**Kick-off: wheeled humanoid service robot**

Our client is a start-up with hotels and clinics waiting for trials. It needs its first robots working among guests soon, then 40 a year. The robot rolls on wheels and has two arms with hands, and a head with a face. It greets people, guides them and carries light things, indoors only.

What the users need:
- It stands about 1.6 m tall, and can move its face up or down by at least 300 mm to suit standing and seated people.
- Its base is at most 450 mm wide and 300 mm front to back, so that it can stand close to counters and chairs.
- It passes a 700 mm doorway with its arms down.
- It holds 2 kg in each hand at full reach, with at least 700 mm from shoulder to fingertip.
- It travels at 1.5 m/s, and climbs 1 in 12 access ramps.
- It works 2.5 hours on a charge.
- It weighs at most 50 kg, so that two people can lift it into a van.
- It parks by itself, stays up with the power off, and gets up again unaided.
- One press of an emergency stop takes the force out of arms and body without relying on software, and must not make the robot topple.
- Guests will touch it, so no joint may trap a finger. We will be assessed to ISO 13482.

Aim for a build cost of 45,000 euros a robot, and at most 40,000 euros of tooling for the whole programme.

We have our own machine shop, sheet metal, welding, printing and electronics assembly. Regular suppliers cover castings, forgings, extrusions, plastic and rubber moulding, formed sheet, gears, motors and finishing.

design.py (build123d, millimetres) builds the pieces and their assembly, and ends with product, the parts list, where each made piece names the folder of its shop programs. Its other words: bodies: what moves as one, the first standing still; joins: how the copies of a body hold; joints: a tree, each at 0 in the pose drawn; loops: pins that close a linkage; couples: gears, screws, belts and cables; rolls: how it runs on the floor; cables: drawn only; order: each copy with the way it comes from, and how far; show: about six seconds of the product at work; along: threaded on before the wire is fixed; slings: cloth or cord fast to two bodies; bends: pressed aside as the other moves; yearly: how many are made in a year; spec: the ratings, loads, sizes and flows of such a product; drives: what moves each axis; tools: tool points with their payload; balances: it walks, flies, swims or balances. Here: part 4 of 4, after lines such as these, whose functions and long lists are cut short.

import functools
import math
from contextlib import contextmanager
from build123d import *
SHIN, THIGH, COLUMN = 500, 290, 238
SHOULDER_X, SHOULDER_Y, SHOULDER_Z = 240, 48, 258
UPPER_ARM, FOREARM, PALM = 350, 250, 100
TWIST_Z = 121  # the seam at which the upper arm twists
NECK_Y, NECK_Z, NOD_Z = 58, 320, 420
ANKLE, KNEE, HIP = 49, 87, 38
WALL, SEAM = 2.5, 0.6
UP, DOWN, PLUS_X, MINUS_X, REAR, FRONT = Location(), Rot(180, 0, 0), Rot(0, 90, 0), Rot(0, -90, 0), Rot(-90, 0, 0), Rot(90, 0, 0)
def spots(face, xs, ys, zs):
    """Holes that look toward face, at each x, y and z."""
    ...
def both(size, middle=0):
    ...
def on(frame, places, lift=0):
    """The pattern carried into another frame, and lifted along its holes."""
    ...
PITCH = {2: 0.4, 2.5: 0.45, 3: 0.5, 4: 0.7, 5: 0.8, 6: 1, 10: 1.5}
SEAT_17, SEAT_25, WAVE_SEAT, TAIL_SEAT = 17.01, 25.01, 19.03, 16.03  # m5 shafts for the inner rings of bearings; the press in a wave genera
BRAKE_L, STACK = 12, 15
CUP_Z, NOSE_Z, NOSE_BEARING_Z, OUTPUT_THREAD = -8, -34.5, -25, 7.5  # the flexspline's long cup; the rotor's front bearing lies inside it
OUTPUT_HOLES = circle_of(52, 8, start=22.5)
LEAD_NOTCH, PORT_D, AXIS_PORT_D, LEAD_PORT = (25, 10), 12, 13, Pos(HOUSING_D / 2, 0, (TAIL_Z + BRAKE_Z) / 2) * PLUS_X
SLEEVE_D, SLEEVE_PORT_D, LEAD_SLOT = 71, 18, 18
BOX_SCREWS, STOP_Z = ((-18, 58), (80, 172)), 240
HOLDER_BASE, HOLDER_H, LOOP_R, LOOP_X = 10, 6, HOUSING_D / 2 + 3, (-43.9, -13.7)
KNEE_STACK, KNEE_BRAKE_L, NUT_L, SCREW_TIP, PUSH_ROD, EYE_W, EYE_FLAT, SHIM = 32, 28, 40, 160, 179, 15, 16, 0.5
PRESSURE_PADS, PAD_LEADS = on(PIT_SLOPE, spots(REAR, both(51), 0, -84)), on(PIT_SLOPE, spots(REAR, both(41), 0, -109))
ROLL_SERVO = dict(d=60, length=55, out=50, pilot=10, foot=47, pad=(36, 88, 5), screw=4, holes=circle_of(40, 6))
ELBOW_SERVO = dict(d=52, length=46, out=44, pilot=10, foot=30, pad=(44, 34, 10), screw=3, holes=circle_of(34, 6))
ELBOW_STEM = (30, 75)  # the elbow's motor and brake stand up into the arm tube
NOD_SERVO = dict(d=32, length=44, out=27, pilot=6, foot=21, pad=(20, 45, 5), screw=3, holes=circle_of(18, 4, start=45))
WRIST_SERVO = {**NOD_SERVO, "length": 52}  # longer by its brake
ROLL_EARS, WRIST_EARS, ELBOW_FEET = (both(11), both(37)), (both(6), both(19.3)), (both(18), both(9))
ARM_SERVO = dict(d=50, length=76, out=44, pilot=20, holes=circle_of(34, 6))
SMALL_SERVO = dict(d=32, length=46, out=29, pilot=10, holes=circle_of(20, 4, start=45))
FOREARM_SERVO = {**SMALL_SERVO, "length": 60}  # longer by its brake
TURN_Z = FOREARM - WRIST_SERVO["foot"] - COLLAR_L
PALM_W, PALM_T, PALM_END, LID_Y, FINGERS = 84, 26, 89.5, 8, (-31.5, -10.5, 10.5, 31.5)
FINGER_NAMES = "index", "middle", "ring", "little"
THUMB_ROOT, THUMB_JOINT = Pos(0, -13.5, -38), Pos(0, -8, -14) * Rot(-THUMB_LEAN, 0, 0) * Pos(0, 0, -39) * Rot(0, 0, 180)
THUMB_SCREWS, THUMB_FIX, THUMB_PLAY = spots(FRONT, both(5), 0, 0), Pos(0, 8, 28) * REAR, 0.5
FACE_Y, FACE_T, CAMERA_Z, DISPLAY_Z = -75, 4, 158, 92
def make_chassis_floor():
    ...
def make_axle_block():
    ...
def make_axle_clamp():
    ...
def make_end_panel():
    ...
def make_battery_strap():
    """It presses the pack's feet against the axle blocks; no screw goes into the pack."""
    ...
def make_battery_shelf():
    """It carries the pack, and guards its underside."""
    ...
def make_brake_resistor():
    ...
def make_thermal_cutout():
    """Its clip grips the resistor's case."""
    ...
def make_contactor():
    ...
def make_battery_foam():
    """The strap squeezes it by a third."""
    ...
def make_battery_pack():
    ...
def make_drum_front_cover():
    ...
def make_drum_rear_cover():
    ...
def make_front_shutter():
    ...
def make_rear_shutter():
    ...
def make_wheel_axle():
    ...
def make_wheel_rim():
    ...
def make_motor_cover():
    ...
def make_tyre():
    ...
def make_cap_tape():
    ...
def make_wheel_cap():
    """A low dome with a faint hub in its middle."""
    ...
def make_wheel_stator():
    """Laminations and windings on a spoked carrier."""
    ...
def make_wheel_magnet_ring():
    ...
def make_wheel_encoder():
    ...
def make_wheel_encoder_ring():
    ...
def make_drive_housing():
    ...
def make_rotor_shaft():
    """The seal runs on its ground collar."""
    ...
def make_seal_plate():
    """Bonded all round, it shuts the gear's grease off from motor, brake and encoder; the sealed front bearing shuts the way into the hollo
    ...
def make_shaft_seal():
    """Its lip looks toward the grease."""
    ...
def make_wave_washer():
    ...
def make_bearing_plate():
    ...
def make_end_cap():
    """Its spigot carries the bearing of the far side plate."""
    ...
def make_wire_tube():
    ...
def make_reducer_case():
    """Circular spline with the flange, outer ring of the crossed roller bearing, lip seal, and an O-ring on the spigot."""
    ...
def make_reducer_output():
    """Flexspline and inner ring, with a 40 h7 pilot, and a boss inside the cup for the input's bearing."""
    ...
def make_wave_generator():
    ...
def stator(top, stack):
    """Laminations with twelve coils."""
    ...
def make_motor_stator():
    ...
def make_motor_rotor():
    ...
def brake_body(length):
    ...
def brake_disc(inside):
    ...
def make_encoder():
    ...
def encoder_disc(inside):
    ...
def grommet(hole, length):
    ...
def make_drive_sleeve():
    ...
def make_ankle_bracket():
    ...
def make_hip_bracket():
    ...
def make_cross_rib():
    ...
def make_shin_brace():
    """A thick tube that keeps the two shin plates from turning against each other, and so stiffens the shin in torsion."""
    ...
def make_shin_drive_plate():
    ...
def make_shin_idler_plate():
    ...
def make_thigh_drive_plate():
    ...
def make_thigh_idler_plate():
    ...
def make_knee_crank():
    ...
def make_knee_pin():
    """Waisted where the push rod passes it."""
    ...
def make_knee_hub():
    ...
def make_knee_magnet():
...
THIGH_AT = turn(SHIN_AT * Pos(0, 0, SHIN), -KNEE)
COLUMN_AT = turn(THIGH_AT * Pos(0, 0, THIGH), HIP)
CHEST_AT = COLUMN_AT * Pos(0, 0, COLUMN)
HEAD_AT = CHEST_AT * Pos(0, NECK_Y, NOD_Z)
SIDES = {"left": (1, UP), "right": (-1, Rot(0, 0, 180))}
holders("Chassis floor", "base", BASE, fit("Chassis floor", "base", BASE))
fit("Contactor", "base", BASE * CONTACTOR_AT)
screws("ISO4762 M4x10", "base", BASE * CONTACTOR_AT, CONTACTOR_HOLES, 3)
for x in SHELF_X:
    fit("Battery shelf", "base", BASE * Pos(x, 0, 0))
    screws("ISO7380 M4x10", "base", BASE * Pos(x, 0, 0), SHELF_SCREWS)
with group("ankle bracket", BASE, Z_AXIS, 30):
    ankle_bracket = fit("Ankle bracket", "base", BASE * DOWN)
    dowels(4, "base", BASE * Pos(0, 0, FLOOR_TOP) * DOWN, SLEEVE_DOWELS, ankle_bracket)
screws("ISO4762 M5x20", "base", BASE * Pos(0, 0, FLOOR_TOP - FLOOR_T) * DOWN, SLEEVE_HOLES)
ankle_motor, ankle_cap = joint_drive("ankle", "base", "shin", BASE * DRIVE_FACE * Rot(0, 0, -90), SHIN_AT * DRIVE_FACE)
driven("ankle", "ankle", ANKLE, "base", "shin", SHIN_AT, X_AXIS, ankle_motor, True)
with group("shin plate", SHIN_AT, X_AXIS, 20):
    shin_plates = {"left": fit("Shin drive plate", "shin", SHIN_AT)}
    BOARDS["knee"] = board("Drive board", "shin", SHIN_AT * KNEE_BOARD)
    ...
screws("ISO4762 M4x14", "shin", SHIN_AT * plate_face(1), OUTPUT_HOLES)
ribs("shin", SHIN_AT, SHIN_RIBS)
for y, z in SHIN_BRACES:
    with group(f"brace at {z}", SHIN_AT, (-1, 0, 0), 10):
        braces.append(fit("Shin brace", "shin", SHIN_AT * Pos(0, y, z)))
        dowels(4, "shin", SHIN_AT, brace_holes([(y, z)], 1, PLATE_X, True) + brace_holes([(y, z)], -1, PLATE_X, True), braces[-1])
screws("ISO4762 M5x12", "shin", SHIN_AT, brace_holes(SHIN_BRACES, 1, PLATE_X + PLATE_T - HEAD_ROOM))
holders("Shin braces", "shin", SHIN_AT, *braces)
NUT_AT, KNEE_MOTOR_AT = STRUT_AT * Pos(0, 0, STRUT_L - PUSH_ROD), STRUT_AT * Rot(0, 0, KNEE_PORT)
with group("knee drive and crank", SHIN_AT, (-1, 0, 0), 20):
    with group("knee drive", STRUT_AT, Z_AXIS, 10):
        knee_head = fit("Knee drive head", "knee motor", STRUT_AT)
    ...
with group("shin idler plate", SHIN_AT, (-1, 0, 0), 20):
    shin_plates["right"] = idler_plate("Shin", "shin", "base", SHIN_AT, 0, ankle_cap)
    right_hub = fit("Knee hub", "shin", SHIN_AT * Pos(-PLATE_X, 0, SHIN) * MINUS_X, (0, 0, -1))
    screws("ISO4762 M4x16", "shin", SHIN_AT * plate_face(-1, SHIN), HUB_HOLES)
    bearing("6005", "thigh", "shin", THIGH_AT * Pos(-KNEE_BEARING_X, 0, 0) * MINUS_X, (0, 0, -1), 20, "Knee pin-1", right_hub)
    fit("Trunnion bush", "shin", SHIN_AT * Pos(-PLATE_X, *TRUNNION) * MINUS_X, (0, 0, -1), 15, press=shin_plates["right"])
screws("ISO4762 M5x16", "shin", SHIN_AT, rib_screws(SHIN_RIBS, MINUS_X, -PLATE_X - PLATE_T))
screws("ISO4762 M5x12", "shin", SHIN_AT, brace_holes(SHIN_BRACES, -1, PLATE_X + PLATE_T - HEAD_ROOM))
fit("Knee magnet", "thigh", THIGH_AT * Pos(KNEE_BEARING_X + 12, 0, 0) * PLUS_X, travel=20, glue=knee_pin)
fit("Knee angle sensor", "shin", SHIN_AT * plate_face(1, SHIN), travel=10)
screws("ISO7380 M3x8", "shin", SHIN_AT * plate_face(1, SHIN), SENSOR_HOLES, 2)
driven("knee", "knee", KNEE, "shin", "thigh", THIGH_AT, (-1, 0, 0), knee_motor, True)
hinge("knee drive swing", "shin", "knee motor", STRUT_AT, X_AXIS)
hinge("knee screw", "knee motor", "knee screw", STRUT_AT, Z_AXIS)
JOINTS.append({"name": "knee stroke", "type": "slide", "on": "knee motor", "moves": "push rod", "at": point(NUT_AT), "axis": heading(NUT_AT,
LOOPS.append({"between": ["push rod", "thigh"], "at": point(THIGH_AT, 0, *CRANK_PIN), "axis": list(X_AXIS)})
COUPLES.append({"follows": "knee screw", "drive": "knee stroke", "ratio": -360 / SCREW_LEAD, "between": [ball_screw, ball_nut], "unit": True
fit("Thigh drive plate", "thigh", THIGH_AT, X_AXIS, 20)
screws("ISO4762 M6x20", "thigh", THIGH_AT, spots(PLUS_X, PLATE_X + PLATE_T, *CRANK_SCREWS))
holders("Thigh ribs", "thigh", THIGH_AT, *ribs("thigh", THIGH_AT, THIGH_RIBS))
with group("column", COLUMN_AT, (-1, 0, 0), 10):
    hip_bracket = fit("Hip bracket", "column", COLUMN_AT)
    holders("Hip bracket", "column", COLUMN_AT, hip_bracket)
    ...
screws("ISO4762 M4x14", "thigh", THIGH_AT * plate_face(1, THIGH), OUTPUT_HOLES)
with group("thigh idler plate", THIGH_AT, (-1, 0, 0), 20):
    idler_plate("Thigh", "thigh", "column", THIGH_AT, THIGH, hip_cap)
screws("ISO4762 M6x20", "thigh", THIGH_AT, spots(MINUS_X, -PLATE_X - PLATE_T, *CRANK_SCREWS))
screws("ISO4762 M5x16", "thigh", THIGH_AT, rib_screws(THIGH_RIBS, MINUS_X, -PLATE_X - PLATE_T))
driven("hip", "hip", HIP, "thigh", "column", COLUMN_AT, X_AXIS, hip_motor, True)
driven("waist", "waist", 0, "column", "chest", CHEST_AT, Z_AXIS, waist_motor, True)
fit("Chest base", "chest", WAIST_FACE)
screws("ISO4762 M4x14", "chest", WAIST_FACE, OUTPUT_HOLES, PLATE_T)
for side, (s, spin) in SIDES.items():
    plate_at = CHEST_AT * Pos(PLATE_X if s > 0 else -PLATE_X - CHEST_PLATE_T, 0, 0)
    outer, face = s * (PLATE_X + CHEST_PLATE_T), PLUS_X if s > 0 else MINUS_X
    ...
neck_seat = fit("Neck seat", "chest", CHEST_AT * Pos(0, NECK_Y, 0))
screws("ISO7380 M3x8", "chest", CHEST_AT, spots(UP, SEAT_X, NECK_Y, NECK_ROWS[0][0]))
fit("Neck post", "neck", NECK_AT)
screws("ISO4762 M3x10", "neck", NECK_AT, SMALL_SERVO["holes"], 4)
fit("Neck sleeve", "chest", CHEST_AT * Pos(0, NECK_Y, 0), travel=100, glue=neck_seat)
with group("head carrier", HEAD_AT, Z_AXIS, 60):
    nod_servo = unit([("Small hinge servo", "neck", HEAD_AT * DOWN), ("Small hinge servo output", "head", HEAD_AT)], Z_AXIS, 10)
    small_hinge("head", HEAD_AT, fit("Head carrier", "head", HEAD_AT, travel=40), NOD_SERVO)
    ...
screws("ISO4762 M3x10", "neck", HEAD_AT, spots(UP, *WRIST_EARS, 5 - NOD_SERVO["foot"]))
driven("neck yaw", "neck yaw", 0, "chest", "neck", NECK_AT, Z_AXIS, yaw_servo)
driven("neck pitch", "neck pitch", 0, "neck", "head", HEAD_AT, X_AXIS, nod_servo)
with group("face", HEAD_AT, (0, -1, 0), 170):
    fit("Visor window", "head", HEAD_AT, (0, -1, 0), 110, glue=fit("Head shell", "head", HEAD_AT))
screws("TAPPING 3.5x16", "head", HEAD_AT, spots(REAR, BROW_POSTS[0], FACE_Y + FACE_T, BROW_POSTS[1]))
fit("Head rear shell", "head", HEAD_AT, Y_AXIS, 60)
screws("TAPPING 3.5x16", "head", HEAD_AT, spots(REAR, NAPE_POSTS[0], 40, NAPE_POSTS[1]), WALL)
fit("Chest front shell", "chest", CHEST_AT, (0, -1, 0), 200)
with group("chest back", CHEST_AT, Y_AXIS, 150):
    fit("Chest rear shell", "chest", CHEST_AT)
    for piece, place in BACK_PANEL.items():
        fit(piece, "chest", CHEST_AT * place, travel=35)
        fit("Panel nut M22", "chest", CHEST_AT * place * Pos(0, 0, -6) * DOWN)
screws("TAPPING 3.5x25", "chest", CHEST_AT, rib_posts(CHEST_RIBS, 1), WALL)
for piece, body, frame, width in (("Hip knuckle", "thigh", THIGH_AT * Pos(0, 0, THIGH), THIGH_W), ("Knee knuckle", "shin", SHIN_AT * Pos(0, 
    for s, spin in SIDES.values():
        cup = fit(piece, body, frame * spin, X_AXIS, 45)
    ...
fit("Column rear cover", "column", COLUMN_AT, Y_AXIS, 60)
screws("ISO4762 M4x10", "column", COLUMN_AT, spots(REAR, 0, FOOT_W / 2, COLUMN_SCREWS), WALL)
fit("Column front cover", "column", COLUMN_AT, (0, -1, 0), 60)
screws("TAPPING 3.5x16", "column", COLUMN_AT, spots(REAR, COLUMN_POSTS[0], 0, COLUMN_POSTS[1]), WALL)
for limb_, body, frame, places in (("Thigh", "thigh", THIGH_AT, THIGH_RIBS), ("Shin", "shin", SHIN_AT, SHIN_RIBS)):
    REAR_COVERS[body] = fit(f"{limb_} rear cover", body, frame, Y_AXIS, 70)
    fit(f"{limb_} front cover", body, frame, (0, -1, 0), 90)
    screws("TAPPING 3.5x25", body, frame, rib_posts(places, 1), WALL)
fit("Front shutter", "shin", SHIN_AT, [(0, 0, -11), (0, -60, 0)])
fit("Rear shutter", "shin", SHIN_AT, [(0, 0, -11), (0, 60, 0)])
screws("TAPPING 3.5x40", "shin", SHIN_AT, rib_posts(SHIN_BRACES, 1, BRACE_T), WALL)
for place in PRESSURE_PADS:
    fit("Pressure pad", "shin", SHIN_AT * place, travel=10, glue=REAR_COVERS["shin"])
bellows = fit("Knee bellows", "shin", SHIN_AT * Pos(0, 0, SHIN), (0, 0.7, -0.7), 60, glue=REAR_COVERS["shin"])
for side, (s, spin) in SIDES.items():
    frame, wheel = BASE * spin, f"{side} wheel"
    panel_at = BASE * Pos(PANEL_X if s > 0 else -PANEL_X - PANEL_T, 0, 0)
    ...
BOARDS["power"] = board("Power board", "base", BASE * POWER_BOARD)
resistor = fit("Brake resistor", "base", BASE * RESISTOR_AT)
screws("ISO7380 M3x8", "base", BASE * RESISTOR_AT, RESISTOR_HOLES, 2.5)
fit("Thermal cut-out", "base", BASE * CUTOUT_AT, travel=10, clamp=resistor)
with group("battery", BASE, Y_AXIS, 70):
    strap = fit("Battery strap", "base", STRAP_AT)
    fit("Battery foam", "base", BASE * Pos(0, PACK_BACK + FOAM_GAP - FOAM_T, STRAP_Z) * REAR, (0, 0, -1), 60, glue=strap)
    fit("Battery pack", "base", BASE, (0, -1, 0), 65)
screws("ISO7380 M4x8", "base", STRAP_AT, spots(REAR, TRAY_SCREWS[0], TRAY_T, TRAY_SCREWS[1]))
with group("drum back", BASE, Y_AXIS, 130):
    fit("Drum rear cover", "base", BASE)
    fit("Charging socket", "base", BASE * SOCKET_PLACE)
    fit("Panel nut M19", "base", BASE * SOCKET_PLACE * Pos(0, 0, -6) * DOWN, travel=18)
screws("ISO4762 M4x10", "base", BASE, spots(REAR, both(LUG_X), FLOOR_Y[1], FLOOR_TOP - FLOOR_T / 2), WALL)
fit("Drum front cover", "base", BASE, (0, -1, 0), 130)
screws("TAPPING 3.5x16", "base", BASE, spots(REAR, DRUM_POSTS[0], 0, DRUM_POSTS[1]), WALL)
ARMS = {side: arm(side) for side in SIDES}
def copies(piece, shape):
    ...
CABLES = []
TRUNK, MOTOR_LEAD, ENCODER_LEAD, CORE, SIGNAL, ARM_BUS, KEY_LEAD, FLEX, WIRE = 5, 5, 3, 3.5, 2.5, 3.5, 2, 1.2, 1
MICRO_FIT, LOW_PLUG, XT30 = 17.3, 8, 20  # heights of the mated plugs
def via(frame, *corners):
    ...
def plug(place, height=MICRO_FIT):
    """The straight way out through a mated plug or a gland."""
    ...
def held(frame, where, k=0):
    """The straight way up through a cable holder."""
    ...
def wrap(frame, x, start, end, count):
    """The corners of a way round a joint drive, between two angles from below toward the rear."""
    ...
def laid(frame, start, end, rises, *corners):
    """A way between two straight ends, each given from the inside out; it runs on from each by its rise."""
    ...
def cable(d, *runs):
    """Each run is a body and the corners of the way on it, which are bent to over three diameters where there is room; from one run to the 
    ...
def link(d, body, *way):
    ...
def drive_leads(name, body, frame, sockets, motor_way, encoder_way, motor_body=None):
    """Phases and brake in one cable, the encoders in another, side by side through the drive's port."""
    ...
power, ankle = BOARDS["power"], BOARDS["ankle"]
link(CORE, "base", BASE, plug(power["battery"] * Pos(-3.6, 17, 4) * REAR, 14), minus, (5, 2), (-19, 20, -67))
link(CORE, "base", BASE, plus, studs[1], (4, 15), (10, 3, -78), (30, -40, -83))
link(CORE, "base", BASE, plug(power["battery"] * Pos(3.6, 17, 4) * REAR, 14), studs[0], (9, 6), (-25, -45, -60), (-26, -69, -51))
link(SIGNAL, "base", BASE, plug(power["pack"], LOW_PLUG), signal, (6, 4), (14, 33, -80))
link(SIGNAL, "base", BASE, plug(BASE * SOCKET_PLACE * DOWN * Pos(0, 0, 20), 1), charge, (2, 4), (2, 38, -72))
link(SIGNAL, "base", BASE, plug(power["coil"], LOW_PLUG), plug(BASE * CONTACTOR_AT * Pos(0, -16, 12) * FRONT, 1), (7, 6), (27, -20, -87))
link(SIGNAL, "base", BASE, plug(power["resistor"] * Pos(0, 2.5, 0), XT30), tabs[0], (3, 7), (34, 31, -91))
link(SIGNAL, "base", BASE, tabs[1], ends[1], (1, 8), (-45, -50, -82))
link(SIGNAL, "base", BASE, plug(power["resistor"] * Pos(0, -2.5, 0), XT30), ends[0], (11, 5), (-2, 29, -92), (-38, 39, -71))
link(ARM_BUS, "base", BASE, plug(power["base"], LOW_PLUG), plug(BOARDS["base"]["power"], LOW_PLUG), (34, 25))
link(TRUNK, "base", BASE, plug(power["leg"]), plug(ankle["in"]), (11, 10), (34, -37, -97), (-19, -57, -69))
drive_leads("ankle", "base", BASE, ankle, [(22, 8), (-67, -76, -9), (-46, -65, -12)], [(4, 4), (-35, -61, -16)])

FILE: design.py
for side, feed, motor_way, encoder_way in (("left", [(22, 18), (65, -41, -83), (69, -49, -35)], [(21, 19), (65, 15, 24)], [(8, 2), (57, -5, 7)]),
                                           ("right", [(21, 17), (-25, -41, -84), (-63, -51, -7)], [(20, 15), (-62, 19, 31)], [(9, 3), (-61, -7, 5)])):
    wheel, sockets = MOTORS[f"{side} wheel"], BOARDS[f"{side} wheel"]
    link(TRUNK, "base", BASE, plug(power[side]), plug(sockets["in"]), *feed)
    link(MOTOR_LEAD, "base", BASE, plug(sockets["motor"]), via(wheel, (-1.8, 0, 20), (-1.8, 0, -26)), *motor_way)
    link(ENCODER_LEAD, "base", BASE, plug(sockets["encoder"], LOW_PLUG), via(wheel, (2.3, 21, 30), (2.3, -1.5, 30), (2.5, 0, -26)), *encoder_way)
    for x, y, z in ((-2.9, 0, 31), (-1.2, 1.1, 32.2), (-1.2, -1.1, 30.2)):  # the jacket ends in the axle, and each phase goes on alone
        cable(2, ("base", via(wheel, (x, y, 20), (x, y, z), (x, -78, z))))

# Trunk: in a rolling loop on the ankle drive, up the shin, beside the thigh's tongue and in a slack bow round the knee pin, in a rolling loop on the hip drive, and through the waist
knee, hip, waist, hub = (BOARDS[name] for name in ("knee", "hip", "waist", "hub"))
BIGHT = 100 + ANKLE / 2  # the loop rolls half as far as the shin
cable(TRUNK, ("base", laid(BASE, plug(ankle["out"]), held(BASE, "Chassis floor")[::-1], (13, 15), (-53, -66, -73)) + via(BASE, (-30, -47, -38), (LOOP_X[0], -LOOP_R, -10))
              + wrap(BASE, LOOP_X[0], 270, BIGHT, 5)[1:]),
      ("shin", wrap(SHIN_AT, LOOP_X[1], BIGHT - ANKLE, 114, 2)[:-1] + via(SHIN_AT, (LOOP_X[1], 21, 43)) + laid(SHIN_AT, held(SHIN_AT, "Shin braces"), plug(knee["in"]), (4, 9), (-25, 30, 113), (-42, 29, 230), (-41, 3, 263))))
MOTORS["knee"] = KNEE_MOTOR_AT
drive_leads("knee", "shin", SHIN_AT, knee, [(20, 17), (14, -15, 258), (36, -15, 237), (39, -29, 184)], [(9, 11), (22, -39, 251), (32, -23, 189)], "knee motor")
link(SIGNAL, "shin", SHIN_AT, via(SHIN_AT, (57, -7.5, 487), (57, -15, 474), (57, -12, 450), (57, 11, 414), (57, 11, 394), (47, 11, 394)), plug(knee["encoder"] * Pos(-3, 0, 0), LOW_PLUG), (11, 20))
cable(TRUNK, ("shin", laid(SHIN_AT, plug(knee["out"]), held(SHIN_AT, "Shin braces", 1)[::-1], (22, 39)) + via(SHIN_AT, (19, -38, 435), (28, -13, 449), (28, -14, 470), (14, -28, 492), (8, -26, 504))),
      ("thigh", via(THIGH_AT, (0, -24, 10), (0, -18, 50), (0, -18, 108), (-18, -12, 130), (-18, -12, 149), (-41, 12, 178), (-41, 12, 222), (LOOP_X[0], 22, THIGH - LOOP_R))
       + wrap(THIGH_AT * Pos(0, 0, THIGH), LOOP_X[0], 0, -26, 1)[1:]),
      ("column", wrap(COLUMN_AT, LOOP_X[1], -26 - HIP, 90, 4)[:-1] + via(COLUMN_AT, (-17, 35, 21)) + laid(COLUMN_AT, held(COLUMN_AT, "Hip bracket"), plug(hip["in"]), (11, 26), (-74, 17, 64))))
cable(TRUNK, ("column", laid(COLUMN_AT, plug(hip["out"]), via(COLUMN_AT, (0, 3, 126), (-36, 3, 126)), (22, 20), (-40, -9, 65))
              + laid(COLUMN_AT, via(COLUMN_AT, (20, 3, 126), (36, 3, 126)), plug(waist["in"]), (19, 13))))
drive_leads("hip", "column", COLUMN_AT, hip, [(23, 14), (-39, 3, 101)], [(10, 2), (-32, -8, 89)])
drive_leads("waist", "column", COLUMN_AT, waist, [(16, 16), (49, 7, 154)], [(17, 6), (45, 6, 171)])
cable(TRUNK, ("column", laid(COLUMN_AT, plug(waist["out"]), via(COLUMN_AT, (0, 0, 146), (0, 0, 126), (22, -3, 126), (36, -3, 126)), (2, 5), (71, -25, 62), (54, -11, 125))),
      ("chest", laid(CHEST_AT, via(CHEST_AT, (0, 0, 10), (0, 0, 24)), plug(hub["in"]), (2, 15))))

# The main switch's cores leave the trunk's jacket at each plug, and go on past the board by an in-line plug
beside = lambda place: plug(place * Pos(4, 0, 0))
link(KEY_LEAD, "base", BASE, plug(power["key"], LOW_PLUG), beside(power["leg"]), (5, 9), (53, -30, -93))
for body, frame, sockets, rises in (("base", BASE, ankle, (6, 7)), ("shin", SHIN_AT, knee, (6, 7)), ("column", COLUMN_AT, hip, (7, 6)), ("column", COLUMN_AT, waist, (7, 6))):
    link(KEY_LEAD, body, frame, beside(sockets["in"]), beside(sockets["out"]), rises)
for place, y, way in zip(PAD_LEADS, both(1.3), ([(3, 3), (-22, 7, 375), (11, -16, 352)], [(33, 5), (23, -39, 345)])):
    link(SIGNAL, "shin", SHIN_AT, plug(SHIN_AT * place * DOWN, WALL), plug(knee["encoder"] * Pos(4.5, y, 0), LOW_PLUG), *way)

# Chest and head
back_panel = {name: CHEST_AT * place * DOWN for name, place in BACK_PANEL.items()}
for side, feed, motor_way, encoder_way in (("left", [(13, 12), (-5, 17, 176)], [(22, 11), (21, 44, 178)], [(12, 8), (49, 44, 202)]),
                                           ("right", [(16, 16)], [(22, 10), (-18, 87, 155)], [(14, 9), (-45, -27, 208)])):
    link(TRUNK, "chest", CHEST_AT, plug(hub[side]), plug(BOARDS[side]["in"]), *feed)
    drive_leads(f"{side} shoulder pitch", "chest", CHEST_AT, BOARDS[side], motor_way, encoder_way)
link(TRUNK, "chest", CHEST_AT, plug(hub["converter"]), plug(CHEST_AT * Pos(-62, BOX_SCREWS[0][1] + 5, 110) * REAR, LOW_PLUG), (21, 23), (-23, 62, 183))
link(TRUNK, "chest", CHEST_AT, plug(hub["computer"]), plug(CHEST_AT * Pos(70, BOX_SCREWS[0][1] + 5, 120) * REAR, LOW_PLUG), (6, 22), (39, 80, 138))
link(SIGNAL, "chest", CHEST_AT, plug(hub["stop"] * Pos(2, 0, 0), LOW_PLUG), plug(back_panel["Stop button"] * Pos(0, 0, 30), 1), (8, 6))
link(KEY_LEAD, "chest", CHEST_AT, plug(hub["stop"] * Pos(-3, 0, 0), LOW_PLUG), plug(back_panel["Brake release button"] * Pos(0, 0, 24), 1), (2, 5), (-23, 71, 180))
link(KEY_LEAD, "chest", CHEST_AT, beside(hub["in"]), plug(back_panel["Main switch"] * Pos(-4, 0, 30), 1), (3, 1), (-19, 33, 176))
link(KEY_LEAD, "chest", CHEST_AT, plug(back_panel["Main switch"] * Pos(4, 0, 30), 1), plug(CHEST_AT * Pos(70, BOX_SCREWS[0][1] + 5, 150) * REAR, LOW_PLUG), (7, 12), (30, 80, 155))
link(SIGNAL, "chest", CHEST_AT, plug(back_panel["Rear range sensor"] * Pos(0, 0, 16), 1), plug(CHEST_AT * Pos(70, 30, BOX_SCREWS[1][0] + 8) * DOWN, LOW_PLUG), (15, 13))
link(ARM_BUS, "chest", CHEST_AT, plug(hub["neck"]), plug(NECK_AT * Pos(9, 0, -SMALL_SERVO["length"]) * DOWN, 1), (9, 3))
cable(SIGNAL, ("chest", via(NECK_AT, (0, 0, -40), (0, 0, -30))), ("neck", via(NECK_AT, (0, 0, 60), (0, 0, NOD_Z - NECK_Z - NOD_SERVO["foot"]))))
for x, z, way in zip(both(2.5), (DISPLAY_Z, CAMERA_Z), ([(6, 4), (53, 83, 211)], [(5, 4), (59, 90, 225)])):
    cable(ARM_BUS, ("chest", laid(CHEST_AT, plug(CHEST_AT * Pos(70, 46 + 2 * x, BOX_SCREWS[1][1] - 6), LOW_PLUG), via(CHEST_AT, (x, NECK_Y + 33, 322), (x, NECK_Y + 33, 296)), *way)),
          ("head", via(HEAD_AT, (x, 34, 40), (x, 40, 64), (x, -40, z), (x, FACE_Y, z))))

# Arms: the bus runs from servo to servo, through the hollow ones, as a flat cable over shoulder roll and elbow, and as loose wires over the wrist
for (side, (s, spin)), rises in zip(SIDES.items(), ((4, 4), (15, 23))):
    roll_at, link_at, twisted, elbow, bent, wrist_at, hand_at = ARMS[side]
    axis, stem, back = CHEST_AT * Pos(0, SHOULDER_Y, SHOULDER_Z) * spin, ELBOW_SERVO["foot"] + ELBOW_STEM[1], FOREARM_SERVO["length"] - TURN_Z
    cable(ARM_BUS, ("chest", laid(CHEST_AT, plug(hub[f"{side} arm"]), via(axis, (90, 0, 0), (44, 0, 0)), rises)),
          (f"{side} shoulder", via(roll_at, (0, 0, 60), (0, 0, ROLL_SERVO["foot"]))))
    cable(FLEX, (f"{side} shoulder", via(roll_at * Rot(55, 0, 0), (0, -30, 0), (0, -31, 1))),
          (f"{side} shoulder link", via(link_at, (-1, 0, -35), (-5, 0, -35), (-5, 0, ARM_SERVO["length"] - TWIST_Z))))
    cable(ARM_BUS, (f"{side} shoulder link", via(link_at, (0, 0, -47), (0, 0, -57))), (f"{side} upper arm", via(elbow, (0, 0, stem + 30), (0, 0, stem))))
    cable(FLEX, (f"{side} upper arm", via(elbow * Rot(-64, 0, 0), (17, 0, -26.4), (17, 2, -26.6))),
          (f"{side} forearm", via(bent, (-13, -2, -29), (-13, -7, -29), (-4, -8, -33), (0, 0, -37), (0, 0, -80), (9, 0, -140), (9, 0, back))))
    cable(SIGNAL, (f"{side} forearm", via(bent, (0, 0, back - 2), (0, 0, back - 9))), (f"{side} wrist", via(wrist_at, (0, 0, 27), (0, 0, WRIST_SERVO["foot"]))))
    hand_, top, root = f"{side} hand", 37 - PALM, THUMB_ROOT.position.Z
    for off in both(0.7):  # two twisted pairs: 12 V and CAN
        cable(WIRE, (f"{side} wrist", via(wrist_at * Rot(-6, 0, 0), (off - 17, 0, -16.3), (off - 17, 1.5, -16.4))),
              (hand_, via(hand_at, (off - 17, -4, -51), (off - 17, -7.8, -51.3), (off - 17, -7.8, -59), (off - 17, 3 + off, -59), (-29, 3 + off, -59), (-29, 3 + off, top))))
        for a, b in zip(FINGERS, FINGERS[1:]):
            cable(WIRE, (hand_, via(hand_at, (a + 4, 6 + off, top), (a + 4, 6 + off, top + 4), (b - 4, 6 + off, top + 4), (b - 4, 6 + off, top))))
        cable(WIRE, (hand_, via(hand_at, (FINGERS[-1], 2 + off, top), (FINGERS[-1], 2 + off, -55), (16, 2 + off, -55), (16, 2 + off, -48))))
        cable(WIRE, (hand_, via(hand_at, (9, 5.5 + off, -48), (9, 5.5 + off, -52), (off, 5.5 + off, -52), (off, 5.5 + off, root), (off, 0, root))),
              (f"{side} thumb", via(THUMBS[side], (off, 2, 0), (off, -4, 0)) + via(THUMBS[side] * THUMB_JOINT, (-off, 3.6, 45), (-off, 3.6, 37))))

if __name__ == "__main__":
    assembly = Compound(children=[
        *copies("Chassis floor", make_chassis_floor()),  # Chassis floor
        *copies("Ankle bracket", make_ankle_bracket()),  # Ankle bracket
        *copies("Drive housing", make_drive_housing()),  # Drive housing
        *copies("Bearing 6803 inner ring", bearing_ring("6803", False, track=True)),  # Bearing 6803 inner ring
        *copies("Bearing 6803 outer ring", bearing_ring("6803", True, track=True)),  # Bearing 6803 outer ring
        *copies("Motor stator", make_motor_stator()),  # Motor stator
        *copies("Rotor shaft", make_rotor_shaft()),  # Rotor shaft
        *copies("Motor rotor", make_motor_rotor()),  # Motor rotor
        *copies("Seal plate", make_seal_plate()),  # Seal plate
        *copies("Shaft seal", make_shaft_seal()),  # Shaft seal
        *copies("Wave washer", make_wave_washer()),  # Wave washer
        *copies("Bearing plate", make_bearing_plate()),  # Bearing plate
        *copies("Joint brake", brake_body(BRAKE_L)),  # Joint brake
        *copies("Joint brake disc", brake_disc(TAIL_SEAT)),  # Joint brake disc
        *copies("Joint rotor encoder disc", encoder_disc(TAIL_SEAT)),  # Joint rotor encoder disc
        *copies("Encoder", make_encoder()),  # Encoder
        *copies("Reducer case", make_reducer_case()),  # Reducer case
        *copies("Reducer output", make_reducer_output()),  # Reducer output
        *copies("Wave generator", make_wave_generator()),  # Wave generator
        *copies("Wire tube", make_wire_tube()),  # Wire tube
        *copies("Output encoder disc", encoder_disc(12)),  # Output encoder disc
        *copies("End cap", make_end_cap()),  # End cap
        *copies("Grommet", grommet(PORT_D, 2.7)),  # Grommet
        *copies("Shin drive plate", make_shin_drive_plate()),  # Shin drive plate
        *copies("Board frame", make_board_frame()),  # Board frame
        *copies("Thermal pad", make_thermal_pad()),  # Thermal pad
        *copies("Drive board", make_board()),  # Drive board
        *copies("Knee hub", make_knee_hub()),  # Knee hub
        *copies("Knee magnet", make_knee_magnet()),  # Knee magnet
        *copies("Knee angle sensor", make_knee_angle_sensor()),  # Knee angle sensor
        *copies("Shin brace", make_shin_brace()),  # Shin brace
        *copies("Dowel 4", dowel(4, DOWEL_L[4])),  # Dowel 4
        *copies("Dowel 6", dowel(6, DOWEL_L[6])),  # Dowel 6
        *copies("Bearing 6005 inner ring", bearing_ring("6005", False)),  # Bearing 6005 inner ring
        *copies("Bearing 6005 outer ring", bearing_ring("6005", True)),  # Bearing 6005 outer ring
        *copies("Trunnion bush", make_trunnion_bush()),  # Trunnion bush
        *copies("Cross rib", make_cross_rib()),  # Cross rib
        *copies("Cable holder", make_cable_holder()),  # Cable holder
        *copies("Knee drive head", make_knee_drive_head()),  # Knee drive head
        *copies("Knee stop ring", make_knee_stop_ring()),  # Knee stop ring
        *copies("Bearing shim", shim(32)),  # Bearing shim
        *copies("Bearing 7201 inner ring", bearing_ring("7201", False)),  # Bearing 7201 inner ring
        *copies("Bearing 7201 outer ring", bearing_ring("7201", True)),  # Bearing 7201 outer ring
        *copies("Ball screw", make_ball_screw()),  # Ball screw
        *copies("Ball nut", make_ball_nut()),  # Ball nut
        *copies("Bearing nut, thread lock", thin_nut(12, 18)),  # Bearing nut, thread lock
        *copies("Knee motor housing", make_knee_motor_housing()),  # Knee motor housing
        *copies("Knee stator", stator(KNEE_STATOR_Z, KNEE_STACK)),  # Knee stator
        *copies("Knee rotor", make_knee_rotor()),  # Knee rotor
        *copies("Knee bearing plate", make_knee_bearing_plate()),  # Knee bearing plate
        *copies("Bearing 6800 inner ring", bearing_ring("6800", False)),  # Bearing 6800 inner ring
        *copies("Bearing 6800 outer ring", bearing_ring("6800", True)),  # Bearing 6800 outer ring
        *copies("Knee brake", brake_body(KNEE_BRAKE_L)),  # Knee brake
        *copies("Knee brake disc", brake_disc(10)),  # Knee brake disc
        *copies("Knee rotor encoder disc", encoder_disc(10)),  # Knee rotor encoder disc
        *copies("Knee end cap", make_knee_end_cap()),  # Knee end cap
        *copies("Push rod", make_push_rod()),  # Push rod
        *copies("Rod bush", make_rod_bush()),  # Rod bush
        *copies("Trunnion pin", dowel(10, 24)),  # Trunnion pin
        *copies("Knee crank", make_knee_crank()),  # Knee crank
        *copies("Knee pin", make_knee_pin()),  # Knee pin
        *copies("Crank pin", dowel(10, 45)),  # Crank pin
        *copies("Shin idler plate", make_shin_idler_plate()),  # Shin idler plate
        *copies("Bearing 6805 inner ring", bearing_ring("6805", False)),  # Bearing 6805 inner ring
        *copies("Bearing 6805 outer ring", bearing_ring("6805", True)),  # Bearing 6805 outer ring
        *copies("Thigh drive plate", make_thigh_drive_plate()),  # Thigh drive plate
        *copies("Hip bracket", make_hip_bracket()),  # Hip bracket
        *copies("Drive sleeve", make_drive_sleeve()),  # Drive sleeve
        *copies("Wide grommet", grommet(SLEEVE_PORT_D, 4.5)),  # Wide grommet
        *copies("Long grommet", grommet(AXIS_PORT_D, 11)),  # Long grommet
        *copies("Thigh idler plate", make_thigh_idler_plate()),  # Thigh idler plate
        *copies("Chest base", make_chest_base()),  # Chest base
        *copies("Chest plate", make_chest_plate()),  # Chest plate
        *copies("Neck deck", make_neck_deck()),  # Neck deck
        *copies("Small twist servo", small_twist_case(SMALL_SERVO)),  # Small twist servo
        *copies("Small twist servo output", twist_output(**SMALL_SERVO)),  # Small twist servo output
        *copies("Computer", equipment_box(40)),  # Computer
        *copies("Hub board", make_board()),  # Hub board
        *copies("Converter", equipment_box(-24)),  # Converter
        *copies("Neck seat", make_neck_seat()),  # Neck seat
        *copies("Neck post", make_neck_post()),  # Neck post
        *copies("Neck sleeve", make_neck_sleeve()),  # Neck sleeve
        *copies("Small hinge servo", small_hinge_case(NOD_SERVO)),  # Small hinge servo
        *copies("Small hinge servo output", hinge_output(**NOD_SERVO)),  # Small hinge servo output
        *copies("Head carrier", make_head_carrier()),  # Head carrier
        *copies("Fork pin", dowel(6, 10)),  # Fork pin
        *copies("Depth camera", make_depth_camera()),  # Depth camera
        *copies("Camera hood", make_camera_hood()),  # Camera hood
        *copies("Face display", make_face_display()),  # Face display
        *copies("Head shell", make_head_shell()),  # Head shell
        *copies("Visor window", make_visor_window()),  # Visor window
        *copies("Head rear shell", make_head_rear_shell()),  # Head rear shell
        *copies("Chest front shell", make_chest_front_shell()),  # Chest front shell
        *copies("Chest rear shell", make_chest_rear_shell()),  # Chest rear shell
        *copies("Stop button", panel_part(22, 30, 38, 20)),  # Stop button
        *copies("Main switch", make_main_switch()),  # Main switch
        *copies("Brake release button", panel_part(22, 24, 29, 4)),  # Brake release button
        *copies("Rear range sensor", panel_part(22, 16, 27, 2)),  # Rear range sensor
        *copies("Panel nut M22", panel_nut(22)),  # Panel nut M22
        *copies("Hip knuckle", make_hip_knuckle()),  # Hip knuckle
        *copies("Knuckle cap", make_knuckle_cap()),  # Knuckle cap
        *copies("Knee knuckle", make_knee_knuckle()),  # Knee knuckle
        *copies("Knee pad", make_knee_pad()),  # Knee pad
        *copies("Column rear cover", make_column_rear_cover()),  # Column rear cover
        *copies("Column front cover", make_column_front_cover()),  # Column front cover
        *copies("Thigh rear cover", make_thigh_rear_cover()),  # Thigh rear cover
        *copies("Thigh front cover", make_thigh_front_cover()),  # Thigh front cover
        *copies("Shin rear cover", make_shin_rear_cover()),  # Shin rear cover
        *copies("Shin front cover", make_shin_front_cover()),  # Shin front cover
        *copies("Knee bellows", make_knee_bellows()),  # Knee bellows
        *copies("Pressure pad", make_pressure_pad()),  # Pressure pad
        *copies("Front shutter", make_front_shutter()),  # Front shutter
        *copies("Rear shutter", make_rear_shutter()),  # Rear shutter
        *copies("Axle block", make_axle_block()),  # Axle block
        *copies("End panel", make_end_panel()),  # End panel
        *copies("Base board", make_board()),  # Base board
        *copies("Power board", make_board()),  # Power board
        *copies("Brake resistor", make_brake_resistor()),  # Brake resistor
        *copies("Thermal cut-out", make_thermal_cutout()),  # Thermal cut-out
        *copies("Contactor", make_contactor()),  # Contactor
        *copies("Wheel axle", make_wheel_axle()),  # Wheel axle
        *copies("Wheel stator", make_wheel_stator()),  # Wheel stator
        *copies("Wheel encoder", make_wheel_encoder()),  # Wheel encoder
        *copies("Motor cover", make_motor_cover()),  # Motor cover
        *copies("Bearing 6203 inner ring", bearing_ring("6203", False)),  # Bearing 6203 inner ring
        *copies("Bearing 6203 outer ring", bearing_ring("6203", True)),  # Bearing 6203 outer ring
        *copies("Wheel encoder ring", make_wheel_encoder_ring()),  # Wheel encoder ring
        *copies("Wheel rim", make_wheel_rim()),  # Wheel rim
        *copies("Wheel magnet ring", make_wheel_magnet_ring()),  # Wheel magnet ring
        *copies("Tyre", make_tyre()),  # Tyre
        *copies("Cap tape", make_cap_tape()),  # Cap tape
        *copies("Wheel cap", make_wheel_cap()),  # Wheel cap
        *copies("Axle clamp", make_axle_clamp()),  # Axle clamp
        *copies("Battery pack", make_battery_pack()),  # Battery pack
        *copies("Battery strap", make_battery_strap()),  # Battery strap
        *copies("Battery shelf", make_battery_shelf()),  # Battery shelf
        *copies("Battery foam", make_battery_foam()),  # Battery foam
        *copies("Drum rear cover", make_drum_rear_cover()),  # Drum rear cover
        *copies("Charging socket", panel_part(19, 20, 23, 2)),  # Charging socket
        *copies("Panel nut M19", panel_nut(19)),  # Panel nut M19
        *copies("Drum front cover", make_drum_front_cover()),  # Drum front cover
        *copies("Shoulder disc", make_shoulder_disc()),  # Shoulder disc
        *copies("Roll servo", make_roll_servo_case()),  # Roll servo
        *copies("Roll servo output", hinge_output(**ROLL_SERVO)),  # Roll servo output
        *copies("Shoulder link", make_shoulder_link()),  # Shoulder link
        *copies("Twist servo", make_twist_servo_case()),  # Twist servo
        *copies("Twist servo output", twist_output(**ARM_SERVO)),  # Twist servo output
        *copies("Joint cap", make_joint_cap()),  # Joint cap
        *copies("Arm plug", make_arm_plug()),  # Arm plug
        *copies("Arm tube", make_arm_tube()),  # Arm tube
        *copies("Elbow servo", make_elbow_servo_case()),  # Elbow servo
        *copies("Elbow servo output", hinge_output(**ELBOW_SERVO)),  # Elbow servo output
        *copies("Elbow block", make_elbow_block()),  # Elbow block
        *copies("Elbow yoke", make_elbow_yoke()),  # Elbow yoke
        *copies("Forearm spar", make_forearm_spar()),  # Forearm spar
        *copies("Forearm cover", make_forearm_cover()),  # Forearm cover
        *copies("Forearm servo", small_twist_case(FOREARM_SERVO)),  # Forearm servo
        *copies("Forearm servo output", twist_output(**FOREARM_SERVO)),  # Forearm servo output
        *copies("Wrist servo", small_hinge_case(WRIST_SERVO)),  # Wrist servo
        *copies("Wrist servo output", hinge_output(**WRIST_SERVO)),  # Wrist servo output
        *copies("Wrist collar", make_wrist_collar()),  # Wrist collar
        *copies("Palm", make_palm()),  # Palm
        *copies("Finger servo", make_finger_servo_case()),  # Finger servo
        *copies("Finger servo hub", make_finger_servo_hub()),  # Finger servo hub
        *copies("Finger link", make_finger_link()),  # Finger link
        *copies("Distal phalanx", make_distal_phalanx()),  # Distal phalanx
        *copies("Link pin", dowel(2, 12)),  # Link pin
        *copies("Finger pad", make_finger_pad()),  # Finger pad
        *copies("Proximal phalanx", make_proximal_phalanx()),  # Proximal phalanx
        *copies("Drive key", make_drive_key()),  # Drive key
        *copies("Finger pin", dowel(3, 18)),  # Finger pin
        *copies("Thumb servo", make_thumb_servo_case()),  # Thumb servo
        *copies("Thumb servo output", make_thumb_servo_output()),  # Thumb servo output
        *copies("Palm lid", make_palm_lid()),  # Palm lid
        *copies("Thumb base", make_thumb_base()),  # Thumb base
        *copies("Thumb tip", make_thumb_tip()),  # Thumb tip
        *copies("Button screw M3x8, thread lock", screw_shape("ISO7380 M3x8")),  # Button screw M3x8, thread lock
        *copies("Button screw M4x8, thread lock", screw_shape("ISO7380 M4x8")),  # Button screw M4x8, thread lock
        *copies("Button screw M4x10, thread lock", screw_shape("ISO7380 M4x10")),  # Button screw M4x10, thread lock

        *copies("Cap screw M2x6, thread lock", screw_shape("ISO4762 M2x6")),  # Cap screw M2x6, thread lock
        *copies("Cap screw M2.5x8, thread lock", screw_shape("ISO4762 M2.5x8")),  # Cap screw M2.5x8, thread lock
        *copies("Cap screw M3x10, thread lock", screw_shape("ISO4762 M3x10")),  # Cap screw M3x10, thread lock
        *copies("Cap screw M3x10, nylon patch", screw_shape("ISO4762 M3x10")),  # Cap screw M3x10, nylon patch
        *copies("Cap screw M3x12, thread lock", screw_shape("ISO4762 M3x12")),  # Cap screw M3x12, thread lock
        *copies("Cap screw M3x16, thread lock", screw_shape("ISO4762 M3x16")),  # Cap screw M3x16, thread lock
        *copies("Cap screw M3x20, thread lock", screw_shape("ISO4762 M3x20")),  # Cap screw M3x20, thread lock
        *copies("Cap screw M3x35, thread lock", screw_shape("ISO4762 M3x35")),  # Cap screw M3x35, thread lock
        *copies("Cap screw M4x10, thread lock", screw_shape("ISO4762 M4x10")),  # Cap screw M4x10, thread lock
        *copies("Cap screw M4x12, thread lock", screw_shape("ISO4762 M4x12")),  # Cap screw M4x12, thread lock
        *copies("Cap screw M4x14, thread lock", screw_shape("ISO4762 M4x14")),  # Cap screw M4x14, thread lock
        *copies("Cap screw M4x16, thread lock", screw_shape("ISO4762 M4x16")),  # Cap screw M4x16, thread lock
        *copies("Cap screw M4x30, thread lock", screw_shape("ISO4762 M4x30")),  # Cap screw M4x30, thread lock
        *copies("Cap screw M5x12, thread lock", screw_shape("ISO4762 M5x12")),  # Cap screw M5x12, thread lock
        *copies("Cap screw M5x16, thread lock", screw_shape("ISO4762 M5x16")),  # Cap screw M5x16, thread lock
        *copies("Cap screw M5x20, thread lock", screw_shape("ISO4762 M5x20")),  # Cap screw M5x20, thread lock
        *copies("Cap screw M5x25, thread lock", screw_shape("ISO4762 M5x25")),  # Cap screw M5x25, thread lock
        *copies("Cap screw M6x20, thread lock", screw_shape("ISO4762 M6x20")),  # Cap screw M6x20, thread lock
        *copies("Cap screw M6x80, thread lock", screw_shape("ISO4762 M6x80")),  # Cap screw M6x80, thread lock
        *copies("Countersunk screw M3x8, thread lock", screw_shape("ISO10642 M3x8")),  # Countersunk screw M3x8, thread lock
        *copies("Countersunk screw M3x12, thread lock", screw_shape("ISO10642 M3x12")),  # Countersunk screw M3x12, thread lock
        *copies("Countersunk screw M4x12, thread lock", screw_shape("ISO10642 M4x12")),  # Countersunk screw M4x12, thread lock
        *copies("Countersunk screw M4x14, thread lock", screw_shape("ISO10642 M4x14")),  # Countersunk screw M4x14, thread lock
        *copies("Tapping screw 2.2x9.5", screw_shape("TAPPING 2.2x9.5")),  # Tapping screw 2.2x9.5
        *copies("Tapping screw 3.5x16", screw_shape("TAPPING 3.5x16")),  # Tapping screw 3.5x16
        *copies("Tapping screw 3.5x25", screw_shape("TAPPING 3.5x25")),  # Tapping screw 3.5x25
        *copies("Tapping screw 3.5x40", screw_shape("TAPPING 3.5x40")),  # Tapping screw 3.5x40
    ])


# ---------------------------------------------------------------- Product

SILVER, GRAPHITE, CHARCOAL = "#b4b4b1 paint", "#4b4b49 paint", "#383837 paint"
AL, AL7, SHEET, STEEL, NYLON = "aluminium 6061-T6", "aluminium 7075-T6", "aluminium 5052-H32", "alloy steel 42CrMo4", "PA12"
MADE = [(AL, "aluminium", ["Chassis floor", "Axle block", "Motor cover", "Drive housing", "Seal plate", "Bearing plate", "End cap", "Drive sleeve", "Ankle bracket", "Hip bracket", "Cross rib", "Shin brace",
                           "Shin drive plate", "Shin idler plate", "Thigh drive plate", "Thigh idler plate", "Knee hub", "Knee drive head", "Knee motor housing",
                           "Knee bearing plate", "Knee end cap", "Chest base", "Chest plate", "Neck deck", "Neck post", "Arm plug"]),
        (AL, SILVER, ["Shoulder link", "Elbow block"]), (AL, CHARCOAL, ["Wheel rim", "Shoulder disc", "Wrist collar"]),
        (AL7, "aluminium", ["Knee crank", "Push rod"]), (AL7, CHARCOAL, ["Joint cap", "Elbow yoke"]),
        ("aluminium 6063-T6", SILVER, ["Arm tube"]), ("aluminium 6063-T6", "aluminium", ["Forearm spar"]), (SHEET, "aluminium", ["End panel"]),
        ("galvanised steel DX51D", "zinc steel", ["Battery strap", "Battery shelf"]), ("phosphor bronze", "bronze", ["Trunnion bush", "Rod bush"]),
        (STEEL, "blackened steel", ["Wheel axle", "Rotor shaft", "Knee pin"]), ("steel C45", "blackened steel", ["Axle clamp", "Knee stop ring"]), ("stainless steel 304", "stainless steel", ["Wire tube", "Finger link"]),
        (NYLON, SILVER, ["Shin front cover", "Shin rear cover", "Thigh front cover", "Thigh rear cover", "Knee knuckle", "Hip knuckle", "Column front cover", "Column rear cover",
                         "Chest front shell", "Chest rear shell", "Head shell", "Head rear shell", "Forearm cover"]),
        (NYLON, GRAPHITE, ["Drum front cover", "Drum rear cover", "Front shutter", "Rear shutter", "Wheel cap"]),
        (NYLON, CHARCOAL, ["Knuckle cap", "Palm", "Palm lid", "Proximal phalanx", "Distal phalanx", "Thumb base", "Thumb tip"]),
        (NYLON, "black plastic", ["Head carrier", "Camera hood", "Neck seat"]), ("acetal (POM)", "black plastic", ["Board frame"]), ("PC", "#3c3d3d plastic", ["Visor window"]),
        ("rubber NR", "#474745 rubber", ["Tyre"]), ("rubber CR", "#161616 rubber", ["Neck sleeve"]), ("rubber NBR", "black rubber", ["Finger pad"]), ("foam", "black rubber", ["Battery foam"]),
        ("rubber EPDM", "#b4b4b1 rubber", ["Knee pad"]), ("FR4", "green", ["Drive board", "Base board", "Power board", "Hub board"])]


def tapped(places, size, depth):
    return [{"male": False, "d": size, "pitch": PITCH[size], "from": point(p), "to": point(p, 0, 0, -depth)} for p in places]


def male(d, pitch, z0, z1):
    return [{"male": True, "d": d, "pitch": pitch, "from": [0, 0, z0], "to": [0, 0, z1]}]


def bought(name, finish, grams, threads=(), material="steel"):
    return {"bought": name, "finish": finish, "material": material, "grams": grams, **({"threads": threads} if threads else {})}


def hinge_threads(servo):
    return tapped(on(Pos(servo["length"] / 2, 0, 0) * PLUS_X, servo["holes"]), servo["screw"], 9)


REDUCER = "strain wave reducer unit size 20, ratio 160, long cup, high torque, 64 N m mean, 120 N m peak, with crossed roller bearing, lip seal and O-ring"
JOINT_MOTOR, KNEE_MOTOR = "frameless servo motor 60 x 15, 48 V, 0.75 N m, 2.2 N m peak", "frameless servo motor 60 x 32, 48 V, 1.6 N m, 4.7 N m peak"
HUB_MOTOR = "frameless outer-rotor torque motor 200 x 10, 48 V, 9 N m, 27 N m peak, with thermistor"
JOINT_BRAKE, KNEE_BRAKE = "spring-applied brake 48 x 12, 24 V, 0.7 N m", "permanent-magnet power-off brake 48 x 28, 24 V, 3.6 N m"
SCREW_SET = "ball screw 16 x 2 with a long threaded-nose nut, seven turns of balls, 6.5 kN dynamic, 15 kN static, ends machined"
# The slim arms have no room for strain wave gears of these torques; planetary gears of their diameters carry them
ROLL = "servo actuator 60 x 55 on a foot, 48 V, planetary ratio 100, 25 N m, with power-off brake, two encoders and CAN driver"
ELBOW = "right-angle servo actuator, head 52 x 46, motor 30 x 75, 48 V, planetary and bevel ratio 200, 12 N m, with power-off brake, two encoders and CAN driver"
TWIST = "hollow servo actuator 50 x 76, 48 V, planetary ratio 100, 12 N m, with power-off brake, two encoders and CAN driver"
FOREARM_TWIST = "hollow servo actuator 32 x 60, 48 V, planetary ratio 150, 3 N m, with power-off brake, encoder and CAN driver"
WRIST = "servo actuator 32 x 52 on a foot, 48 V, planetary ratio 150, 3 N m, with power-off brake, encoder and CAN driver"
SMALL_HINGE = "servo actuator 32 x 44 on a foot, 48 V, planetary ratio 150, 3 N m, with encoder and CAN driver"
SMALL_TWIST = "hollow servo actuator 32 x 46, 48 V, planetary ratio 150, 3 N m, with encoder and CAN driver"
FINGER, THUMB = "micro worm servo 14 x 16 x 44, 12 V, 0.6 N m, with slip clutch at 0.9 N m, output encoder and CAN driver", "hollow micro servo 36 x 20 x 18, 12 V, 0.6 N m, with encoder and CAN driver"
DARK, METAL = "#262626 paint", "steel"
BOUGHT = {
    "Reducer case": bought(REDUCER, METAL, 550), "Reducer output": bought(REDUCER, METAL, 330, tapped(OUTPUT_HOLES, 4, OUTPUT_THREAD)), "Wave generator": bought(REDUCER, METAL, 100),
    "Shaft seal": bought("rotary shaft seal 22 x 28 x 4, single lip", "black rubber", 1.8, material="rubber NBR"),
    "Wave washer": {**bought("wave washer for a 26 mm bearing, 21.5 x 25.7 x 0.4, free height 1.6, 65 N at 0.8", "blackened steel", 0.5, material="spring steel"), "flexible": True},
    "Motor stator": bought(JOINT_MOTOR, "copper", 165), "Motor rotor": bought(JOINT_MOTOR, METAL, 65),
    "Knee stator": bought(KNEE_MOTOR, "copper", 330), "Knee rotor": bought(KNEE_MOTOR, METAL, 160),
    "Wheel stator": bought(HUB_MOTOR, "copper", 1050), "Wheel magnet ring": bought(HUB_MOTOR, METAL, 350),
    "Joint brake": bought(JOINT_BRAKE, "blackened steel", 90), "Joint brake disc": bought(JOINT_BRAKE, METAL, 15),
    "Knee brake": bought(KNEE_BRAKE, "blackened steel", 230), "Knee brake disc": bought(KNEE_BRAKE, METAL, 35),
    "Encoder": bought("dual magnetic ring encoder 48, absolute, 3.3 V", "green plastic", 8, material="FR4"),
    "Joint rotor encoder disc": bought("encoder magnet ring 16 x 28", "black plastic", 4), "Knee rotor encoder disc": bought("encoder magnet ring 10 x 28", "black plastic", 5),
    "Output encoder disc": bought("encoder magnet ring 12 x 28", "black plastic", 5),
    "Wheel encoder": bought("magnetic encoder read head, 3.3 V", "black plastic", 5, material="FR4"), "Wheel encoder ring": bought("encoder magnet ring 50 x 62", "black plastic", 20),
    "Ball screw": bought(SCREW_SET, METAL, 305, male(12, 1, -11, KNEE_STATOR_Z + 1)), "Ball nut": bought(SCREW_SET, METAL, 175, male(26, 1.5, 0, 10)),
    "Knee angle sensor": bought("on-axis magnetic encoder 30, absolute, 14 bit, 3.3 V", "black plastic", 10, material="PA6"), "Knee magnet": bought("encoder magnet in a holder for a 12 mm bore", "aluminium", 5, material="aluminium"),
    "Bearing shim": bought("shim ring DIN 988 22 x 32 x 0.5", METAL, 1.6), "Bearing nut, thread lock": {"bought": "ISO4035 M12x1"},
    "Trunnion pin": bought("hardened dowel pin ISO 8734, 10 m6 x 24", METAL, 14), "Crank pin": bought("hardened dowel pin ISO 8734, 10 m6 x 45", METAL, 27),
    "Fork pin": {"bought": "ISO2338 6x10"}, **{f"Dowel {d}": {"bought": f"ISO2338 {d}x{length}"} for d, length in DOWEL_L.items()},
    "Finger pin": {"bought": "ISO2338 3x18"}, "Link pin": {"bought": "ISO2338 2x12"}, "Drive key": bought("square key steel DIN 6880, 4 x 4 x 19", METAL, 2.4),
    "Roll servo": bought(ROLL, DARK, 480), "Roll servo output": bought(ROLL, METAL, 110, hinge_threads(ROLL_SERVO)),
    "Elbow servo": bought(ELBOW, DARK, 480, tapped(spots(UP, *ELBOW_FEET, ELBOW_SERVO["foot"]), 4, 7.5)), "Elbow servo output": bought(ELBOW, METAL, 70, hinge_threads(ELBOW_SERVO)),
    "Twist servo": bought(TWIST, DARK, 420, tapped(ARM_SERVO_BACK, 4, 7)), "Twist servo output": bought(TWIST, METAL, 70, tapped(ARM_SERVO["holes"], 3, 8)),
    "Small hinge servo": bought(SMALL_HINGE, DARK, 125), "Small hinge servo output": bought(SMALL_HINGE, METAL, 25, hinge_threads(NOD_SERVO)),
    "Wrist servo": bought(WRIST, DARK, 150), "Wrist servo output": bought(WRIST, METAL, 25, hinge_threads(WRIST_SERVO)),
    "Forearm servo": bought(FOREARM_TWIST, DARK, 150, tapped(SMALL_SERVO_HOLES, 3, 7)), "Forearm servo output": bought(FOREARM_TWIST, METAL, 25, tapped(SMALL_SERVO["holes"], 3, 8)),
    "Small twist servo": bought(SMALL_TWIST, DARK, 115, tapped(SMALL_SERVO_HOLES, 3, 7)), "Small twist servo output": bought(SMALL_TWIST, METAL, 25, tapped(SMALL_SERVO["holes"], 3, 8)),
    "Finger servo": bought(FINGER, DARK, 24, tapped([THUMB_FIX], 2, 5)), "Finger servo hub": bought(FINGER, METAL, 2),
    "Thumb servo": bought(THUMB, DARK, 28), "Thumb servo output": bought(THUMB, METAL, 4, tapped(THUMB_SCREWS, 2.5, 5.5)),
    "Battery pack": bought("lithium-ion battery 13S2P 21700, 46.8 V 10 Ah, 468 Wh, 40 A, 60 A for 10 s, with management board, precharge, CAN, protection, 60 A fuse, thermistor and a 1 A auxiliary tap",
                           "#2a55a8 plastic", 2150, material="ABS"),
    "Contactor": bought("sealed DC contactor 40 x 32 x 36, 60 V 60 A, breaks 400 A, coil 48 V 2 W", "black plastic", 110, material="PA6"),
    "Thermal cut-out": bought("clip-on thermal cut-out, opens at 120 C and stays open, 60 V DC 25 A", "stainless steel", 8),
    "Knee bellows": bought("pleated bellows of coated polyester cloth, 60 wide, 40 to 260 long, with self-adhesive ends", "#b4b4b1 rubber", 30, material="fabric"),
    "Pressure pad": bought("self-adhesive pressure-sensitive safety pad 30 x 64 x 6, switches at 10 N", "#383837 rubber", 9, material="rubber EPDM"),
    "Brake resistor": bought("wirewound resistor in an aluminium case, 3 ohm, 50 W", "aluminium", 32, material="aluminium"),
    "Rear range sensor": bought("time-of-flight range sensor 22 mm, 8 x 8 zones, USB, 0.5 W", "black plastic", 12, male(22, 1, 0, -16), "PA6"),
    "Computer": bought("embedded computer with fan, 12 V 25 W, with three CAN ports, Wi-Fi and inertial sensor", "black paint", 480, material="aluminium"),
    "Converter": bought("DC-DC converter 48 V to 12 V, 120 W", "aluminium", 260, material="aluminium"),
    "Depth camera": bought("stereo depth camera 90 x 25 x 25, USB, 3 W", "aluminium", 72, tapped(spots(REAR, both(14), 0, 0), 3, 8), "aluminium"),
    "Face display": bought("display module 3.5 inch with speaker, USB, 3 W", "black plastic", 60, tapped(spots(REAR, both(14), 0, both(30)), 3, 8), "ABS"),
    "Stop button": bought("emergency stop button 22 mm, three break contacts", "red plastic", 40, male(22, 1, 0, -30), "PA6"),
    **{f"Panel nut M{d}": bought(f"panel nut M{d} x 1", METAL, 4, [{**male(d, 1, 0, 3)[0], "male": False}], "brass") for d in (19, 22)},
    **{name: bought(f"push-in grommet for a {hole} mm hole", "black rubber", 0.5, material="rubber NBR") for name, hole in (("Grommet", PORT_D), ("Long grommet", AXIS_PORT_D), ("Wide grommet", SLEEVE_PORT_D))},
    "Cable holder": bought("self-adhesive cable tie mount 10 x 10, with tie", "black plastic", 0.5, material="PA6"),
    "Cap tape": bought("double-sided acrylic foam tape, ring 202 x 209 x 0.8", "black rubber", 1.3, material="foam"),
    "Charging socket": bought("panel socket 19 mm, 60 V 5 A, keyed", "black plastic", 15, male(19, 1, 0, -20), "PA6"),
    "Main switch": bought("rotary switch 22 mm, latching at OFF, PARK and RUN, push to turn to OFF, three poles, 60 V 1 A", "black plastic", 35, male(22, 1, 0, -30), "PA6"),
    "Brake release button": bought("momentary push button 22 mm with a guard ring, one make contact, 60 V 1 A", "yellow plastic", 20, male(22, 1, 0, -24), "PA6"),
    "Thermal pad": bought("self-adhesive thermal gap pad 50 x 30 x 3.5, 3 W/m K", "#7fa6c9 rubber", 14, material="silicone"),
    **{f"Bearing {n} {ring} ring": {"bought": f"BEARING {n}"} for n in ("6800", "6803", "6805", "6005", "6203") for ring in ("inner", "outer")},
    **{f"Bearing 7201 {ring} ring": bought("angular contact ball bearing 7201, sealed", METAL, grams) for ring, grams in (("inner", 10), ("outer", 26))},
    **{name: {"bought": size} for name, size in SCREW_SIZES.items()}}


def arms(moves):
    return {f"{side} {joint}": value for side in SIDES for joint, value in moves.items()}


def grip(angle):
    return arms({f"{name} finger": angle for name in FINGER_NAMES})


def show(*steps):
    pose = dict(AT_REST)
    return [{"move": dict(pose := {**pose, **moves}), "seconds": seconds} for seconds, moves in steps]


AT_REST = {"roll": 0, **{drive["joint"]: 0 for drive in DRIVES if "wheel" not in drive["joint"]}}

product = {
    # It has no strut: to park, it folds the knee and leans forward until it kneels on the knuckles' pads, and the wheels raise it again.
    "name": "Wheeled humanoid service robot", "yearly": 40, "balances": True,
    "pieces": {**{name: {"folder": name.lower().replace(" ", "_"), "material": material, "finish": finish} for material, finish, names in MADE for name in names}, **BOUGHT},
    "bodies": BODIES, "joins": JOINS, "joints": JOINTS, "loops": LOOPS, "couples": COUPLES, "drives": DRIVES, "tools": TOOLS, "order": STEPS[0], "cables": CABLES,
    # The neck sleeve is bonded at its foot only; the head slides over its free top and bends it
    "bends": [["Neck sleeve-1", "Head shell-1"]], "slings": [[bellows, "shin", "thigh"]],
    "rolls": {"along": [0, -1, 0], "wheels": [["left wheel", "Tyre-1"], ["right wheel", "Tyre-2"]]},
    "show": show((1.3, {"roll": 350, "ankle": -26.5, "knee": -17, "hip": 4, "neck yaw": 30, **arms({"shoulder pitch": 20, "shoulder roll": 30, "elbow": 35})}),
                 (1.2, {"ankle": -20.5, "knee": 25, "hip": 40, "neck yaw": 0, "neck pitch": 18, **arms({"shoulder pitch": 55, "shoulder roll": 12, "elbow": 15, "wrist": -25, "thumb bend": -30})}),
                 (0.6, {**grip(42), **arms({"wrist": -10}), "left thumb swing": 20, "right thumb swing": 30}),
                 (1.4, {"ankle": -37, "knee": -52, "hip": -18, "waist": 50, "neck yaw": 25, "neck pitch": -8, **arms({"shoulder pitch": 25, "elbow": 60, "arm twist": 15, "forearm twist": 45})}),
                 (0.5, grip(0)),
                 (1.4, AT_REST)),
    "spec": {"grams": 44200, "volts": 46.8, "watts": 150, "run_hours": 2.5, "use": "indoor"}}
